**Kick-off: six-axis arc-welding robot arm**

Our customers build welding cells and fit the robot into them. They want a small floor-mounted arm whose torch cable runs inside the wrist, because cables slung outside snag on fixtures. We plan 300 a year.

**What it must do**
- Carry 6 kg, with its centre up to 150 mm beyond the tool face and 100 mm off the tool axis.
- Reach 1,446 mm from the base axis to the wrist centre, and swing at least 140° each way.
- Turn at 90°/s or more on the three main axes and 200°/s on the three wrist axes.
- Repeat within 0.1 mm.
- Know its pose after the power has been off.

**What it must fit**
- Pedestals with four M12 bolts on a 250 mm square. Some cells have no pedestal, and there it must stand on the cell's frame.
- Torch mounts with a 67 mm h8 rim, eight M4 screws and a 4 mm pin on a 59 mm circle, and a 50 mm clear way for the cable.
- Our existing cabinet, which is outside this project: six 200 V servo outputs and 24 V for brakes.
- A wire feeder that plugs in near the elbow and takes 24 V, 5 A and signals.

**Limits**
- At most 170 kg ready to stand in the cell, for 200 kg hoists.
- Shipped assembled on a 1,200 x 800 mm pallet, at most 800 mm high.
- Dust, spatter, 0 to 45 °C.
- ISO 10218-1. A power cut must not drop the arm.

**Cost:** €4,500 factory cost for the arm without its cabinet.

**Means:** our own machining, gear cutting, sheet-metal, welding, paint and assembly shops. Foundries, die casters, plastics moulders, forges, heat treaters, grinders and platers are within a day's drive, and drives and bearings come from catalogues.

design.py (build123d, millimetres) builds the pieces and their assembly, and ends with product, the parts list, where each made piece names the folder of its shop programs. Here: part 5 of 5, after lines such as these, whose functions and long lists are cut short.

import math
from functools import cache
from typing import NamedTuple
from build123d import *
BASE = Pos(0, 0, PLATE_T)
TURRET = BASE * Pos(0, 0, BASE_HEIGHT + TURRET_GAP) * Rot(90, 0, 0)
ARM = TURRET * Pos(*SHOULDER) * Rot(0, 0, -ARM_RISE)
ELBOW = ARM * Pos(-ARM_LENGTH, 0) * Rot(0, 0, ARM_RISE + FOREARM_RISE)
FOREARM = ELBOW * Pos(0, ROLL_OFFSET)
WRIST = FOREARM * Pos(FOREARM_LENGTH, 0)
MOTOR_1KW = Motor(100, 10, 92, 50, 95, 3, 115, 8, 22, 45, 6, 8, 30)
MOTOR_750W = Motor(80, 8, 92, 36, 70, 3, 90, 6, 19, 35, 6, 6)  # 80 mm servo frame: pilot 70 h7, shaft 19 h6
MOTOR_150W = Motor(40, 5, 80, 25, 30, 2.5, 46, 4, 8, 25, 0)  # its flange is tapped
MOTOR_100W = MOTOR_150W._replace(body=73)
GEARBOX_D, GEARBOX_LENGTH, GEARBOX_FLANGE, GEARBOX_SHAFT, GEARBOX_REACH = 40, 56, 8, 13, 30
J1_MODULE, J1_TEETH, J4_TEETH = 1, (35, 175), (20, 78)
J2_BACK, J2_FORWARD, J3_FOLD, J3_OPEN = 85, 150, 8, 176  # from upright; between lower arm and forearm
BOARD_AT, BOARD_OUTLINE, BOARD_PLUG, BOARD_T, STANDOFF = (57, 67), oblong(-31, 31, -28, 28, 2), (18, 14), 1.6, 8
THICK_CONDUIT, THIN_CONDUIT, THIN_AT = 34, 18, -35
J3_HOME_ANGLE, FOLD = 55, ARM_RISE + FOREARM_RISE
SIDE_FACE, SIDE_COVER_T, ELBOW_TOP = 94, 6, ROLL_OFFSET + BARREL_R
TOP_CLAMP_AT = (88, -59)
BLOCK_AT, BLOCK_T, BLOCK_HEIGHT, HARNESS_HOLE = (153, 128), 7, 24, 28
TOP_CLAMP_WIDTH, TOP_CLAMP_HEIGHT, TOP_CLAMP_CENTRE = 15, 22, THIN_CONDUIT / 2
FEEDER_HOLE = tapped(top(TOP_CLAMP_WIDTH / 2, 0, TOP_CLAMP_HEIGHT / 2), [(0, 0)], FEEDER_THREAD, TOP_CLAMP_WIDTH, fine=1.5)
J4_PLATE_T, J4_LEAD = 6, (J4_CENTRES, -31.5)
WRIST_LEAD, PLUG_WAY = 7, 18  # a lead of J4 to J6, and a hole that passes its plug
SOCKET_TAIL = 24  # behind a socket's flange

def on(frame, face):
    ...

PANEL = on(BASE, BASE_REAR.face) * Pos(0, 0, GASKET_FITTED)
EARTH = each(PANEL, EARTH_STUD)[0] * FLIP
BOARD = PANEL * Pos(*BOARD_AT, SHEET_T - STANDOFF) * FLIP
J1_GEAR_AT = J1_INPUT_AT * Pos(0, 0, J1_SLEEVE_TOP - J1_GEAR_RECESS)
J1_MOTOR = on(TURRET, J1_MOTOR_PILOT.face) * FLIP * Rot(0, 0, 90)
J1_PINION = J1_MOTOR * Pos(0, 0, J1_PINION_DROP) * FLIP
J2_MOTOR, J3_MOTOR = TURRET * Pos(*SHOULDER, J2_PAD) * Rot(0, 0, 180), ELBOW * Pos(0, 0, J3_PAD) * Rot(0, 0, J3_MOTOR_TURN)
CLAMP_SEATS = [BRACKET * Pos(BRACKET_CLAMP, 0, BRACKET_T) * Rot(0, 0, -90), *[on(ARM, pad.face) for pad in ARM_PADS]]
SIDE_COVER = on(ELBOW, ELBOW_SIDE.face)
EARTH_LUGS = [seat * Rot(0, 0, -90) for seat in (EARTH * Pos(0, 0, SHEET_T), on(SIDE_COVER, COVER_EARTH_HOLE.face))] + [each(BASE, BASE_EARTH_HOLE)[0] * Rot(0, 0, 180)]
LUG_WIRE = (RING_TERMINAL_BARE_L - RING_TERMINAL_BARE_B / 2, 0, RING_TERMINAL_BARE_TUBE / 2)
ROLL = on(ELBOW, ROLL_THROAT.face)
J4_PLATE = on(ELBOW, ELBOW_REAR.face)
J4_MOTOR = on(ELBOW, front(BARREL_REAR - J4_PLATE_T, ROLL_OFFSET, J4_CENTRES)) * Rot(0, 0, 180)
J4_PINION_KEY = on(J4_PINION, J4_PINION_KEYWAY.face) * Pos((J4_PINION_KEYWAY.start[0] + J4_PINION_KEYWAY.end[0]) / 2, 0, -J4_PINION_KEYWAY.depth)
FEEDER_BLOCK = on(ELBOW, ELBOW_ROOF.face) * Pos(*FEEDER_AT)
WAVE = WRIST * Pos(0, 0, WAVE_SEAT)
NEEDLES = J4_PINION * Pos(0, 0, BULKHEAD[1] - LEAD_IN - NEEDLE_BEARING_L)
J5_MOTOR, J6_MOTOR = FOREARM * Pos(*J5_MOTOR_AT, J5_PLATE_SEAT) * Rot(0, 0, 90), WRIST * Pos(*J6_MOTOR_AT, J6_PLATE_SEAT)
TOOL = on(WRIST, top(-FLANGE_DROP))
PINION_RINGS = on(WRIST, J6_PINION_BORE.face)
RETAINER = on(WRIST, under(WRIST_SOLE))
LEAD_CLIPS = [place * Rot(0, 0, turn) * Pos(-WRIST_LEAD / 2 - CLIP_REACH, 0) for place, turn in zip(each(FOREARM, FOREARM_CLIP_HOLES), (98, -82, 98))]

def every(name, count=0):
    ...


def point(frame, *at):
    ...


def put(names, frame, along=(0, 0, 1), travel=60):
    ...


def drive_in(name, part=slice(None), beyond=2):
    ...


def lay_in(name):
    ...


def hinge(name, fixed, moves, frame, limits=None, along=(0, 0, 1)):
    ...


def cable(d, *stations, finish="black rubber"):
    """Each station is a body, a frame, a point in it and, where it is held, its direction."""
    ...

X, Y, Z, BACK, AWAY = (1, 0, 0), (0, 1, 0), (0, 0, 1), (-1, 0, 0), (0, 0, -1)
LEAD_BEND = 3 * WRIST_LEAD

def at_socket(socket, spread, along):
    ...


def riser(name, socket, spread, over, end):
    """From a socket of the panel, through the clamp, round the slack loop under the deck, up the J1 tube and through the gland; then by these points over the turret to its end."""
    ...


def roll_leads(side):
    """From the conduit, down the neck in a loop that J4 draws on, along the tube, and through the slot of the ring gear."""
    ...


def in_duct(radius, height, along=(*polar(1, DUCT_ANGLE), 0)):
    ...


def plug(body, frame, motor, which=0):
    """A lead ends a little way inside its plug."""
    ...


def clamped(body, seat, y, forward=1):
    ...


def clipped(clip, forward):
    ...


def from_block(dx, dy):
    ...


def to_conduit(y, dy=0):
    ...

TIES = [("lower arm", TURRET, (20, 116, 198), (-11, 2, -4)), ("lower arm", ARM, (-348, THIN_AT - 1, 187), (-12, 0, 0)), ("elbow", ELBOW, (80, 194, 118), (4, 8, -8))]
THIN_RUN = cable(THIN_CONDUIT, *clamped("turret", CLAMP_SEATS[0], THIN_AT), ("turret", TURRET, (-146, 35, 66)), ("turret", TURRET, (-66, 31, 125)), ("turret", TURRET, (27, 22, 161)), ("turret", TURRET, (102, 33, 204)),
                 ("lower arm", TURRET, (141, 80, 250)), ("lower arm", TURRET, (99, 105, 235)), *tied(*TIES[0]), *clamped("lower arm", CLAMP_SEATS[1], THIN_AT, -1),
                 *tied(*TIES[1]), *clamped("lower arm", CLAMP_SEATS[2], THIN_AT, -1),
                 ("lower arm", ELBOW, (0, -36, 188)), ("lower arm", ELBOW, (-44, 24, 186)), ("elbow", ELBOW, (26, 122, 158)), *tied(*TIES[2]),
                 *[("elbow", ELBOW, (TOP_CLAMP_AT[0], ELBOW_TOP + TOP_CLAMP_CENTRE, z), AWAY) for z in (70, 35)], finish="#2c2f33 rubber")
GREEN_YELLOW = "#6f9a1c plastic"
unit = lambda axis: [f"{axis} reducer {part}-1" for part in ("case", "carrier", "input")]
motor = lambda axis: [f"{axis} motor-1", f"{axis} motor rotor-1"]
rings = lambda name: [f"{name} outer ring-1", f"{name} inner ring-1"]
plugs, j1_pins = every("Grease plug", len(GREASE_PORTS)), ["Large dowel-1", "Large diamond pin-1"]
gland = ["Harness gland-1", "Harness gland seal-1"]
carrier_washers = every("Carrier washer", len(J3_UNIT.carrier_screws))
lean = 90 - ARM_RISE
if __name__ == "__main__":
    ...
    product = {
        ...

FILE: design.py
        # The controller ends each range, and keeps the wrist off the floor where J2 and J3 would bring it there; buffered stops lie 2 degrees beyond both ends of J1, J2 and J3.
        "joints": [
            hinge("J1", "base", "turret", BASE, (-165, 165)),
            hinge("J2", "turret", "lower arm", ARM, (-J2_FORWARD - lean, J2_BACK - lean)),
            hinge("J3", "lower arm", "elbow", ELBOW, (J3_FOLD - FOLD, J3_OPEN - FOLD)),
            hinge("J4", "elbow", "forearm", ROLL, (-150, 150)),
            hinge("J5", "forearm", "wrist", WRIST, (-15, 220)),
            hinge("J6", "wrist", "flange", TOOL, (-220, 220)),
            hinge("J1 input", "turret", "J1 input", J1_GEAR_AT),
            hinge("J1 rotor", "turret", "J1 rotor", J1_PINION),
            hinge("J2 rotor", "turret", "J2 rotor", J2_MOTOR),
            hinge("J3 rotor", "elbow", "J3 rotor", J3_MOTOR),
            hinge("J4 pinion", "elbow", "J4 pinion", NEEDLES),
            hinge("J5 input", "forearm", "J5 input", WAVE),
            hinge("J5 rotor", "forearm", "J5 rotor", J5_MOTOR),
            hinge("J6 pinion", "wrist", "J6 pinion", PINION_RINGS),
            hinge("J6 rotor", "wrist", "J6 rotor", J6_MOTOR),
        ],
        "couples": [
            {"follows": "J1 input", "drive": "J1", "ratio": -32.54, "between": ["J1 reducer input-1", "J1 reducer case-1"], "unit": True},  # seen from the case, the input turns with the carrier, and so against the turret
            {"follows": "J1 rotor", "drive": "J1 input", "ratio": -J1_TEETH[1] / J1_TEETH[0], "between": ["J1 pinion-1", "J1 centre gear-1"]},
            {"follows": "J2 rotor", "drive": "J2", "ratio": -164, "between": ["J2 reducer input-1", "J2 reducer case-1"], "unit": True},
            {"follows": "J3 rotor", "drive": "J3", "ratio": 123, "between": ["J3 reducer input-1", "J3 reducer carrier-1"], "unit": True},
            {"follows": "J4 pinion", "drive": "J4", "ratio": -J4_TEETH[1] / J4_TEETH[0], "between": ["J4 pinion-1", "J4 ring gear-1"]},
            {"follows": "J5 input", "drive": "J5", "ratio": -80, "between": ["J5 reducer input-1", "J5 reducer output-1"], "unit": True},
            {"follows": "J5 rotor", "drive": "J5 input", "between": ["J5 motor pulley-1", "J5 reducer pulley-1"], "belt": "J5 belt-1"},
            {"follows": "J6 pinion", "drive": "J6", "ratio": 50, "between": ["J6 hypoid pinion-1", "J6 hypoid ring-1"], "unit": True},  # a lapped pair without a case of its own
            {"follows": "J6 rotor", "drive": "J6 pinion", "between": ["J6 pulley-1", "J6 pinion pulley-1"], "belt": "J6 belt-1"},
        ],
        # Rated: the lesser of the motor's torque through the gearing, at 60 to 90% efficiency, and the reducer's own rating. Peak: the lesser of three times the former and what the reducer allows; but J6's drive is capped at the motor's rated 0.32 N m, to spare the belt.
        # A cycloidal reducer is rated for 6,000 hours by its mean speed: those of J2 and J3 carry 245 and 138 N m at 15 rpm, and 340 and 190 N m at the 5 rpm that they average in welding.
        # J4 has 2.7 to 4.5 arcmin of play: 0.02 in the mesh where it is tightest and 0.045 where runout opens it, and the gearbox's 5 arcmin divided by 3.9.
        "drives": [
            {"joint": "J1", "by": motor("J1"), "rated": 314, "peak": 940, "speed": 110, "brake": True},
            {"joint": "J2", "by": motor("J2"), "rated": 340, "peak": 612, "speed": 110, "brake": True},
            {"joint": "J3", "by": motor("J3"), "rated": 190, "peak": 346, "speed": 146, "brake": True},
            {"joint": "J4", "by": ["J4 gear motor-1", "J4 gear motor shaft-1"], "rated": 32, "peak": 90, "speed": 230, "brake": True},
            {"joint": "J5", "by": motor("J5"), "rated": 22, "peak": 43, "speed": 225, "brake": True},
            {"joint": "J6", "by": motor("J6"), "rated": 10, "peak": 10, "speed": 360, "brake": True},
        ],
        "tools": [{"on": "Tool flange-1", "at": point(TOOL, 0, 0, 0), "payload_kg": 6}],
        # The cabinet (220 V single phase, 3 kVA) holds the six drives, the brake relays and the two-channel stop circuit, which cuts the drives and drops the brakes.
        # Power socket: 200 V three-phase from each axis's drive; J1 and J3 4.4 A rated and 13 A peak, J2 5.7 and 17 A, J4 and J5 1.6 and 5 A, J6 1.6 A, at which its drive is capped; brakes 24 V, 2.4 A in all.
        # The phases of J1, J2 and J3 take two 16 A poles each, so that none carries over 8.5 A: 27 poles for phases and 12 for brakes.
        # Earth: a 2.5 mm2 wire from the power socket to the bare boss on the base's casting, under a spring washer, and another to the stud inside the plate; a core of the power trunk
        # to the terminal inside the elbow's cover; and a core in each motor's lead, which earths the link that the motor is screwed to. Both wires stay on when the plate is drawn out.
        # Encoder socket: 5 V, 0.9 A, a serial pair from each drive's input, and the six thermal protectors in series to the stop circuit. The battery board adds 3.6 V, 0.3 mA while the cabinet is off.
        # Its cell is changed with the cabinet off and the connector plate drawn out; the board's capacitor keeps the turn counts for half an hour.
        # J1 and J2 each have a power and brake lead (9 mm) and an encoder lead (6 mm). Two trunks run through the thick conduit to the elbow, and part there into
        # the same two leads for J3 and one combined lead each for J4, J5 and J6: 4 x 0.34 mm2 for phases and earth, 4 x 0.14 for brake and protector, and three screened pairs of 0.08,
        # as loose thin-wall ETFE cores in a braided sleeve, 7 mm over all. Every hole on their way passes their plugs.
        # The harness twists over 0.6 m through J1, between the clip on the base's floor and the gland on the turret; the wrist's leads over 0.3 m at J4 and 0.2 m through J5.
        # User socket: 24 V, 5 A and signals for the wire feeder, through the thin conduit and the hood to the feeder socket.
        "cables": [
            cable(THICK_CONDUIT, *clamped("turret", CLAMP_SEATS[0], 0), ("turret", TURRET, (-110, 49, 78)), ("turret", TURRET, (-32, 49, 128)), ("turret", TURRET, (44, 42, 160)), ("turret", TURRET, (108, 50, 198)), ("lower arm", TURRET, (133, 92, 224)), ("lower arm", TURRET, (85, 128, 210)),
                  *clamped("lower arm", CLAMP_SEATS[1], 0, -1), *clamped("lower arm", CLAMP_SEATS[2], 0, -1), ("lower arm", ELBOW, (18, -4, 198)), ("lower arm", ELBOW, (-14, 48, 216)), ("elbow", ELBOW, (52, 93, 215)), ("elbow", ELBOW, (118, 116, 180)),
                  ("elbow", SIDE_COVER, (*BLOCK_AT, SIDE_COVER_T + BLOCK_HEIGHT), AWAY), ("elbow", SIDE_COVER, (*BLOCK_AT, SIDE_COVER_T + 5), AWAY), finish="#26221f plastic"),
            THIN_RUN,
            riser("J1 power", 0, (-12, -5), [(-29, 140, 24), (-72, 143, 25), (-93, 120, -3)], plug("turret", J1_MOTOR, MOTOR_750W)),
            riser("J1 encoder", 1, (-5, -5), [(1, 131, -12), (-27, 141, -40)], plug("turret", J1_MOTOR, MOTOR_750W, 1)),
            riser("J2 power", 0, (0, 5), [(19, 121, 0), (40, 131, -11), (97, 102, -44)], plug("turret", J2_MOTOR, MOTOR_1KW)),
            riser("J2 encoder", 1, (5, -5), [(26, 122, -15), (68, 110, -54), (115, 91, -97)], plug("turret", J2_MOTOR, MOTOR_1KW, 1)),
            riser("power trunk", 0, (16, -4), [(-16, 135, -16), (-58, 143, -30), (-105, 90, -58), (-124, 55, -42)], to_conduit(0, 6)),
            riser("encoder trunk", 1, (0, 5), [(-29, 130, -11), (-69, 128, -26), (-133, 64, -42)], to_conduit(0, -6)),
            riser("user", 2, (0, 0), [(-16, 133, 3), (-95, 120, -20), (-161, 58, -37)], to_conduit(THIN_AT)),
            cable(4, ("base", BOARD, (*BOARD_PLUG, 8), Z), ("base", BASE, (-222, 52, 84)), ("base", BASE, (-216, 34, 84)), at_socket(1, (7, 4), Z)),
            cable(8, ("elbow", ELBOW, (TOP_CLAMP_AT[0], ELBOW_TOP + TOP_CLAMP_CENTRE, 35), AWAY), ("elbow", on(FEEDER_BLOCK, FEEDER_HOLE.face), (0, 0, -SOCKET_TAIL), Z)),
            cable(3.4, ("base", EARTH_LUGS[0], LUG_WIRE, X), ("base", BASE, (-246, -56, 26)), ("base", BASE, (-226, -66, 27)), ("base", BASE, (-217, -78, 42)), at_socket(0, (-18, -3), Z), finish=GREEN_YELLOW),
            cable(3.4, ("base", EARTH_LUGS[2], LUG_WIRE, X), ("base", BASE, (-112, 6, 60)), ("base", BASE, (-150, -12, 66)), ("base", BASE, (-174, -54, 82)), ("base", BASE, (-178, -106, 84)), ("base", BASE, (-180, -124, 58)), ("base", BASE, (-190, -108, 42)), ("base", BASE, (-212, -92, 58)), at_socket(0, (-32, 6), Z), finish=GREEN_YELLOW),
            cable(3.4, from_block(0, 0), ("elbow", ELBOW, (153, 138, 85)), ("elbow", ELBOW, (148, 158, 85)), ("elbow", ELBOW, (130, 163, 88)), ("elbow", EARTH_LUGS[1], LUG_WIRE, BACK), finish=GREEN_YELLOW),
            cable(9, from_block(3, -6), ("elbow", ELBOW, (160, 96, 50)), ("elbow", ELBOW, (138, 72, -26), AWAY), ("elbow", ELBOW, (138, 72, -70), AWAY), ("elbow", ELBOW, (108, 92, -104)), ("elbow", ELBOW, (54, 92, -84)), plug("elbow", J3_MOTOR, MOTOR_750W)),
            cable(6, from_block(-6, -6), ("elbow", ELBOW, (146, 84, 52)), ("elbow", ELBOW, (130, 72, -26), AWAY), ("elbow", ELBOW, (130, 72, -70), AWAY), ("elbow", ELBOW, (80, 76, -110)), plug("elbow", J3_MOTOR, MOTOR_750W, 1)),
            cable(WRIST_LEAD, from_block(-8, 2), ("elbow", ELBOW, (130, 121, 72)), ("elbow", J4_PLATE, (*J4_LEAD, -25), Z), ("elbow", J4_PLATE, (*J4_LEAD, 18), Z), plug("elbow", J4_MOTOR * Pos(0, 0, -GEARBOX_FLANGE) * Rot(0, 0, 180), MOTOR_150W)),
            cable(WRIST_LEAD, from_block(0, 6), *roll_leads(-1), ("forearm", FOREARM, (289, -42, 8)), ("forearm", FOREARM, (289, -64, 42), Z), ("forearm", FOREARM, (308, -58, 63)), ("forearm", FOREARM, (327.7, -52.2, 42), AWAY), plug("forearm", J5_MOTOR, MOTOR_150W)),
            cable(WRIST_LEAD, from_block(7, 2), *roll_leads(1), ("forearm", FOREARM, (291, -37, 28), Z), ("forearm", FOREARM, (290, -45, 78), Z), ("forearm", FOREARM, (310, -33, 100)), ("forearm", FOREARM, (368, -23, 92)),
                  *[clipped(clip, forward) for clip, forward in zip(LEAD_CLIPS, (1, -1, 1))], ("forearm", WRIST, (4.4 - LEAD_BEND, 0, 120.7), X), ("forearm", WRIST, (4.4, 0, 120.7 - LEAD_BEND), AWAY),
                  in_duct(-4.4, 32.5 + LEAD_BEND, AWAY), in_duct(LEAD_BEND - 4.4, 32.5), in_duct(48, 32.5), in_duct(48 + LEAD_BEND, 32.5 - LEAD_BEND, AWAY), plug("wrist", J6_MOTOR, MOTOR_100W)),
        ],
        "order": [
            {"group": "J1 unit", "steps": [{"put": unit("J1")}, put("J1 centre gear-1", BASE), drive_in("J1 gear screw")]},
            {"group": "turret", "steps": [{"put": ["Turret-1"]}, put("J1 shaft seal-1", BASE, travel=20), lay_in("J1 case O-ring"), put("@J1 unit", BASE, AWAY), drive_in("J1 case screw"), put(plugs[:3], BASE, travel=15), put("Large diamond pin-2", ARM, travel=20)]},
            {"group": "foot", "steps": [{"put": ["Base-1"]}, put(j1_pins, BASE, travel=20), lay_in("J1 carrier O-ring"), put("@turret", BASE, travel=90), drive_in("J1 carrier screw"), put("J1 cable tube-1", BASE, AWAY, 220), put("Harness bush-1", BASE), put("Harness bush-2", BASE, AWAY, 100),
                                        put(["Harness clamp-1", "Harness clamp liner-1"], BASE, X, 60), put("Harness washer-1", BASE, X, 60), put("Harness nut-1", BASE, X, 60), drive_in("Harness screw"),
                                        put("Harness cap-1", BASE, travel=20), drive_in("Cap screw"), put(gland, BASE, travel=20), put("Drain plug-1", BASE, Y, 15),
                                        put("Earth terminal-3", BASE, AWAY, 20), put("Earth washer-1", BASE, AWAY, 20), drive_in("Earth screw")]},
            {"put": ["Floor plate-1"]}, put("@foot", BASE), put(every("Foot washer", 4), BASE, travel=20), drive_in("Foot bolt"), drive_in("Foot screw"),
            put("J1 buffer-1", BASE, travel=20), drive_in("J1 stop screw"),
            {"group": "J1 drive", "steps": [{"put": motor("J1")}, put("J1 pinion-1", J1_MOTOR, travel=35), drive_in("J1 pinion screw")]},
            lay_in("J1 motor O-ring"), put("@J1 drive", BASE), drive_in("J1 motor screw", beyond=130),
            put("Conduit bracket-1", BASE), drive_in("Bracket screw"), put("Clamp half-1", BASE), put("Clamp half-2", BASE), drive_in("Turret clamp screw"),
            {"group": "lower arm", "steps": [{"put": ["Lower arm-1"]}, lay_in("J2 case O-ring"), put(unit("J2")[:2], ARM, AWAY, 40), drive_in("J2 case screw"), lay_in("J3 case O-ring"), put(unit("J3")[:2], ARM, AWAY, 40), drive_in("J3 case screw"),
                                             put(every("Arm buffer", 2), ARM, AWAY, 20), drive_in("Stop screw"), put(plugs[3:5], ARM, travel=30), put("Lifting lug-1", ARM, travel=30), drive_in("Lug screw")]},
            *[{"group": f"{axis} drive", "steps": [{"put": motor(axis)}, put(f"{axis} reducer input-1", ARM, travel=50), drive_in(f"{axis} draw screw", beyond=45)]} for axis in ("J2", "J3")],
            lay_in("J2 carrier O-ring"), put("@lower arm", ARM, travel=100), drive_in("J2 carrier screw"), lay_in("J2 motor O-ring"), put("@J2 drive", ARM, AWAY, 120), drive_in("J2 motor screw", beyond=140),
            {"group": "J4 ring", "steps": [{"put": ["J4 ring gear-1"]}, put(rings("J4 bearing"), ROLL, travel=30)]},
            {"group": "elbow", "steps": [{"put": ["Elbow housing-1"]}, put(every("Dowel", 2), J4_PLATE, travel=15), put("J4 hub seal-1", ROLL, travel=70), put("@J4 ring", ROLL, travel=80), put("J4 bearing retainer-1", ROLL, travel=20), drive_in("J4 bearing screw"),
                                         put(["Cable gland-1", *plugs[6:8]], ELBOW, AWAY, 20), put(every("Home plate", 2), ELBOW, travel=20), drive_in("Home plate screw"), put(plugs[5], ELBOW, BACK, 15), put("Small diamond pin-1", ELBOW, travel=20), lay_in("J3 carrier O-ring")]},
            put("@elbow", ARM, AWAY, 120), put(carrier_washers, ARM, AWAY, 50), drive_in("J3 carrier screw"), lay_in("J3 motor O-ring"), put("@J3 drive", ARM, AWAY, 120), drive_in("J3 motor screw", beyond=130),
            {"group": "flange", "steps": [{"put": ["Tool flange-1"]}, put(rings("J6 bearing"), TOOL), put("J6 hypoid ring-1", TOOL), put("Snap ring-1", TOOL, travel=20)]},
            {"group": "J6 pinion", "steps": [{"put": ["J6 hypoid pinion-1"]}, put("Pinion shim-1", WRIST, travel=35), put(rings("Pinion bearing"), WRIST, travel=35), put("J6 pinion pulley-1", WRIST, travel=25), put("Pinion nut-1", WRIST, travel=10), drive_in("J6 pinion set screw")]},
            {"group": "J6 drive", "steps": [{"put": motor("J6")}, put("J6 motor plate-1", WRIST, travel=30), drive_in("J6 motor screw"), put("J6 pulley-1", WRIST, travel=25), drive_in("J6 motor set screw")]},
            {"group": "retainer", "steps": [{"put": ["Bearing retainer-1"]}, put("Zero pin-1", RETAINER, travel=10)]},
            {"group": "wrist", "steps": [{"put": ["Wrist body-1"]}, put("Lead liner-1", WRIST, travel=30), put("J6 shaft seal-1", RETAINER, travel=50), put("Mesh shim-1", RETAINER, travel=20), put("@flange", RETAINER), put("@retainer", RETAINER, travel=20), drive_in("Retainer screw"),
                                         put("@J6 pinion", WRIST, travel=35), put("Pinion plate-1", WRIST, travel=25), drive_in("Pinion plate screw"), put(plugs[8:10], WRIST, AWAY, 15),
                                         put("@J6 drive", WRIST, travel=120), {"put": ["J6 belt-1"], "in_place": "wound"}, drive_in("J6 plate screw"),
                                         put("Wrist cover-1", WRIST, travel=25), drive_in("Wrist cover screw"), put("Wrist gauge-1", WRIST, travel=30), drive_in("Gauge screw")]},
            {"group": "J5 drive", "steps": [{"put": motor("J5")}, put("J5 motor plate-1", WRIST, travel=30), drive_in("J5 motor screw"), put("J5 motor pulley-1", WRIST, travel=25), drive_in("J5 set screw")]},
            {"group": "forearm", "steps": [{"put": ["Forearm-1"]}, put("J4 cable tube-1", ROLL, AWAY, 80), put("Small dowel-1", ROLL, AWAY, 20), drive_in("Keel screw"), put("Forearm bush-1", WRIST, travel=45), put(every("Lead clip", 3), WRIST, travel=35), put(every("Clip washer", 3), WRIST, travel=35), drive_in("Clip screw"),
                                           put([f"J5 reducer {part}-1" for part in ("housing", "output", "input")], WRIST, AWAY, 45), drive_in("J5 reducer screw"),
                                           put("@wrist", WRIST, AWAY, 80), drive_in("Wrist screw"), put("Lead guard-1", WRIST, AWAY, 10), drive_in("Guard screw"),
                                           put("J5 reducer pulley-1", WRIST, travel=25), drive_in("J5 pulley screw"), put("@J5 drive", WRIST, travel=140),
                                           {"put": ["J5 belt-1"], "in_place": "wound"}, drive_in("J5 plate screw"), put("Liner cap-1", WRIST, travel=10), put("Forearm cover-1", WRIST, travel=20), drive_in("Forearm cover screw")]},
            put("@forearm", ROLL, travel=220), drive_in("Forearm screw", beyond=60),
            {"group": "quill", "steps": [{"put": ["J4 quill-1"]}, put(["J4 needle bearing cup-1", "J4 needle bearing needles-1"], ROLL, travel=25), {"put": ["Quill O-ring-1"], "in_place": "wound"}]},
            {"group": "J4 pinion", "steps": [{"put": ["J4 pinion-1"]}, put("@quill", ROLL, AWAY), put("J4 key-1", J4_PINION_KEY, travel=20), put("J4 coupling-1", ROLL, AWAY)]},
            {"group": "J4 drive", "steps": [{"put": ["J4 motor plate-1"]}, put("J4 tube seal-1", J4_PLATE, travel=20), put("Lead bush-1", J4_PLATE, AWAY, 10), put(["J4 gear motor-1", "J4 gear motor shaft-1"], J4_PLATE, travel=100), drive_in("J4 motor screw"),
                                            put("@J4 pinion", ROLL, travel=35), drive_in("J4 pinion screw")]},
            put("@J4 drive", J4_PLATE, travel=190), drive_in("J4 plate screw"), drive_in("Quill screw"), put("Motor cover-1", J4_PLATE, travel=125), drive_in("Motor cover screw"),
            {"group": "elbow cover", "steps": [{"put": ["Elbow cover-1"]}, put("Cover bush-1", ELBOW, AWAY, 10), put("Earth terminal-2", ELBOW, AWAY, 10), drive_in("Elbow earth screw")]},
            put("@elbow cover", ELBOW, travel=30), drive_in("Elbow cover screw"), put("Conduit block-1", ELBOW, travel=30), put("Conduit block-2", ELBOW, travel=30),
            drive_in("Pinch screw", slice(1)), drive_in("Pinch screw", slice(1, 2)), drive_in("Conduit block screw"),
            {"group": "feeder socket", "steps": [{"put": ["Socket block-1"]}, put("Feeder socket-1", ELBOW, AWAY, 30)]},
            put("Top clamp-1", ELBOW, Y, 30), put("@feeder socket", ELBOW, Y, 30), drive_in("Top clamp screw"), put("Hood-1", ELBOW, Y, 40), drive_in("Hood screw"),
            put(["Clamp half-3", "Clamp half-5"], ARM, travel=30), put(["Clamp half-4", "Clamp half-6"], ARM, travel=30), drive_in("Arm clamp screw"), {"put": every("Cable tie", len(TIES)), "in_place": "wound"},
            {"group": "panel", "steps": [{"put": ["Connector plate-1"]}, put(every("Standoff", 4), PANEL, travel=12), put(["Power socket-1", "Encoder socket-1", "User socket-1"], PANEL, travel=30), put(every("Socket nut", 2), PANEL, AWAY, 30),
                                         drive_in("Power socket screw"), put(every("Power socket nut", 4), PANEL, AWAY, 12),
                                         put("Earth stud-1", PANEL, travel=12), put("Earth terminal-1", EARTH, travel=12), put("Earth nut-1", EARTH, travel=12), put("Battery board-1", BOARD, travel=20), drive_in("Board screw")]},
            put("Panel gasket-1", PANEL, travel=20), put("@panel", PANEL, travel=50), drive_in("Panel screw"), put("Box lid-1", BASE, travel=20), drive_in("Lid screw"),
        ],
        "show": [
            {"move": {"J2": -75, "J3": 62, "J5": 10}, "seconds": 1.4},
            {"move": {"J1": -40, "J2": -118, "J3": 88, "J4": 35, "J5": 45, "J6": -120}, "seconds": 1.2},
            {"move": {"J1": 40, "J4": -35, "J6": 120}, "seconds": 1.8, "steady": True},
            {"move": {"J1": 0, "J2": -75, "J3": 75, "J4": 0, "J5": 115, "J6": 0}, "seconds": 1},
            {"move": {"J2": 0, "J3": 0, "J5": 0}, "seconds": 1.2},
        ],
        "stands": False,
        "mounted": ["Floor plate-1"],  # at work the plate is clamped or welded to the cell's frame, or the base is bolted down without it
        "spec": {"grams": 150000, "volts": 200},
    }
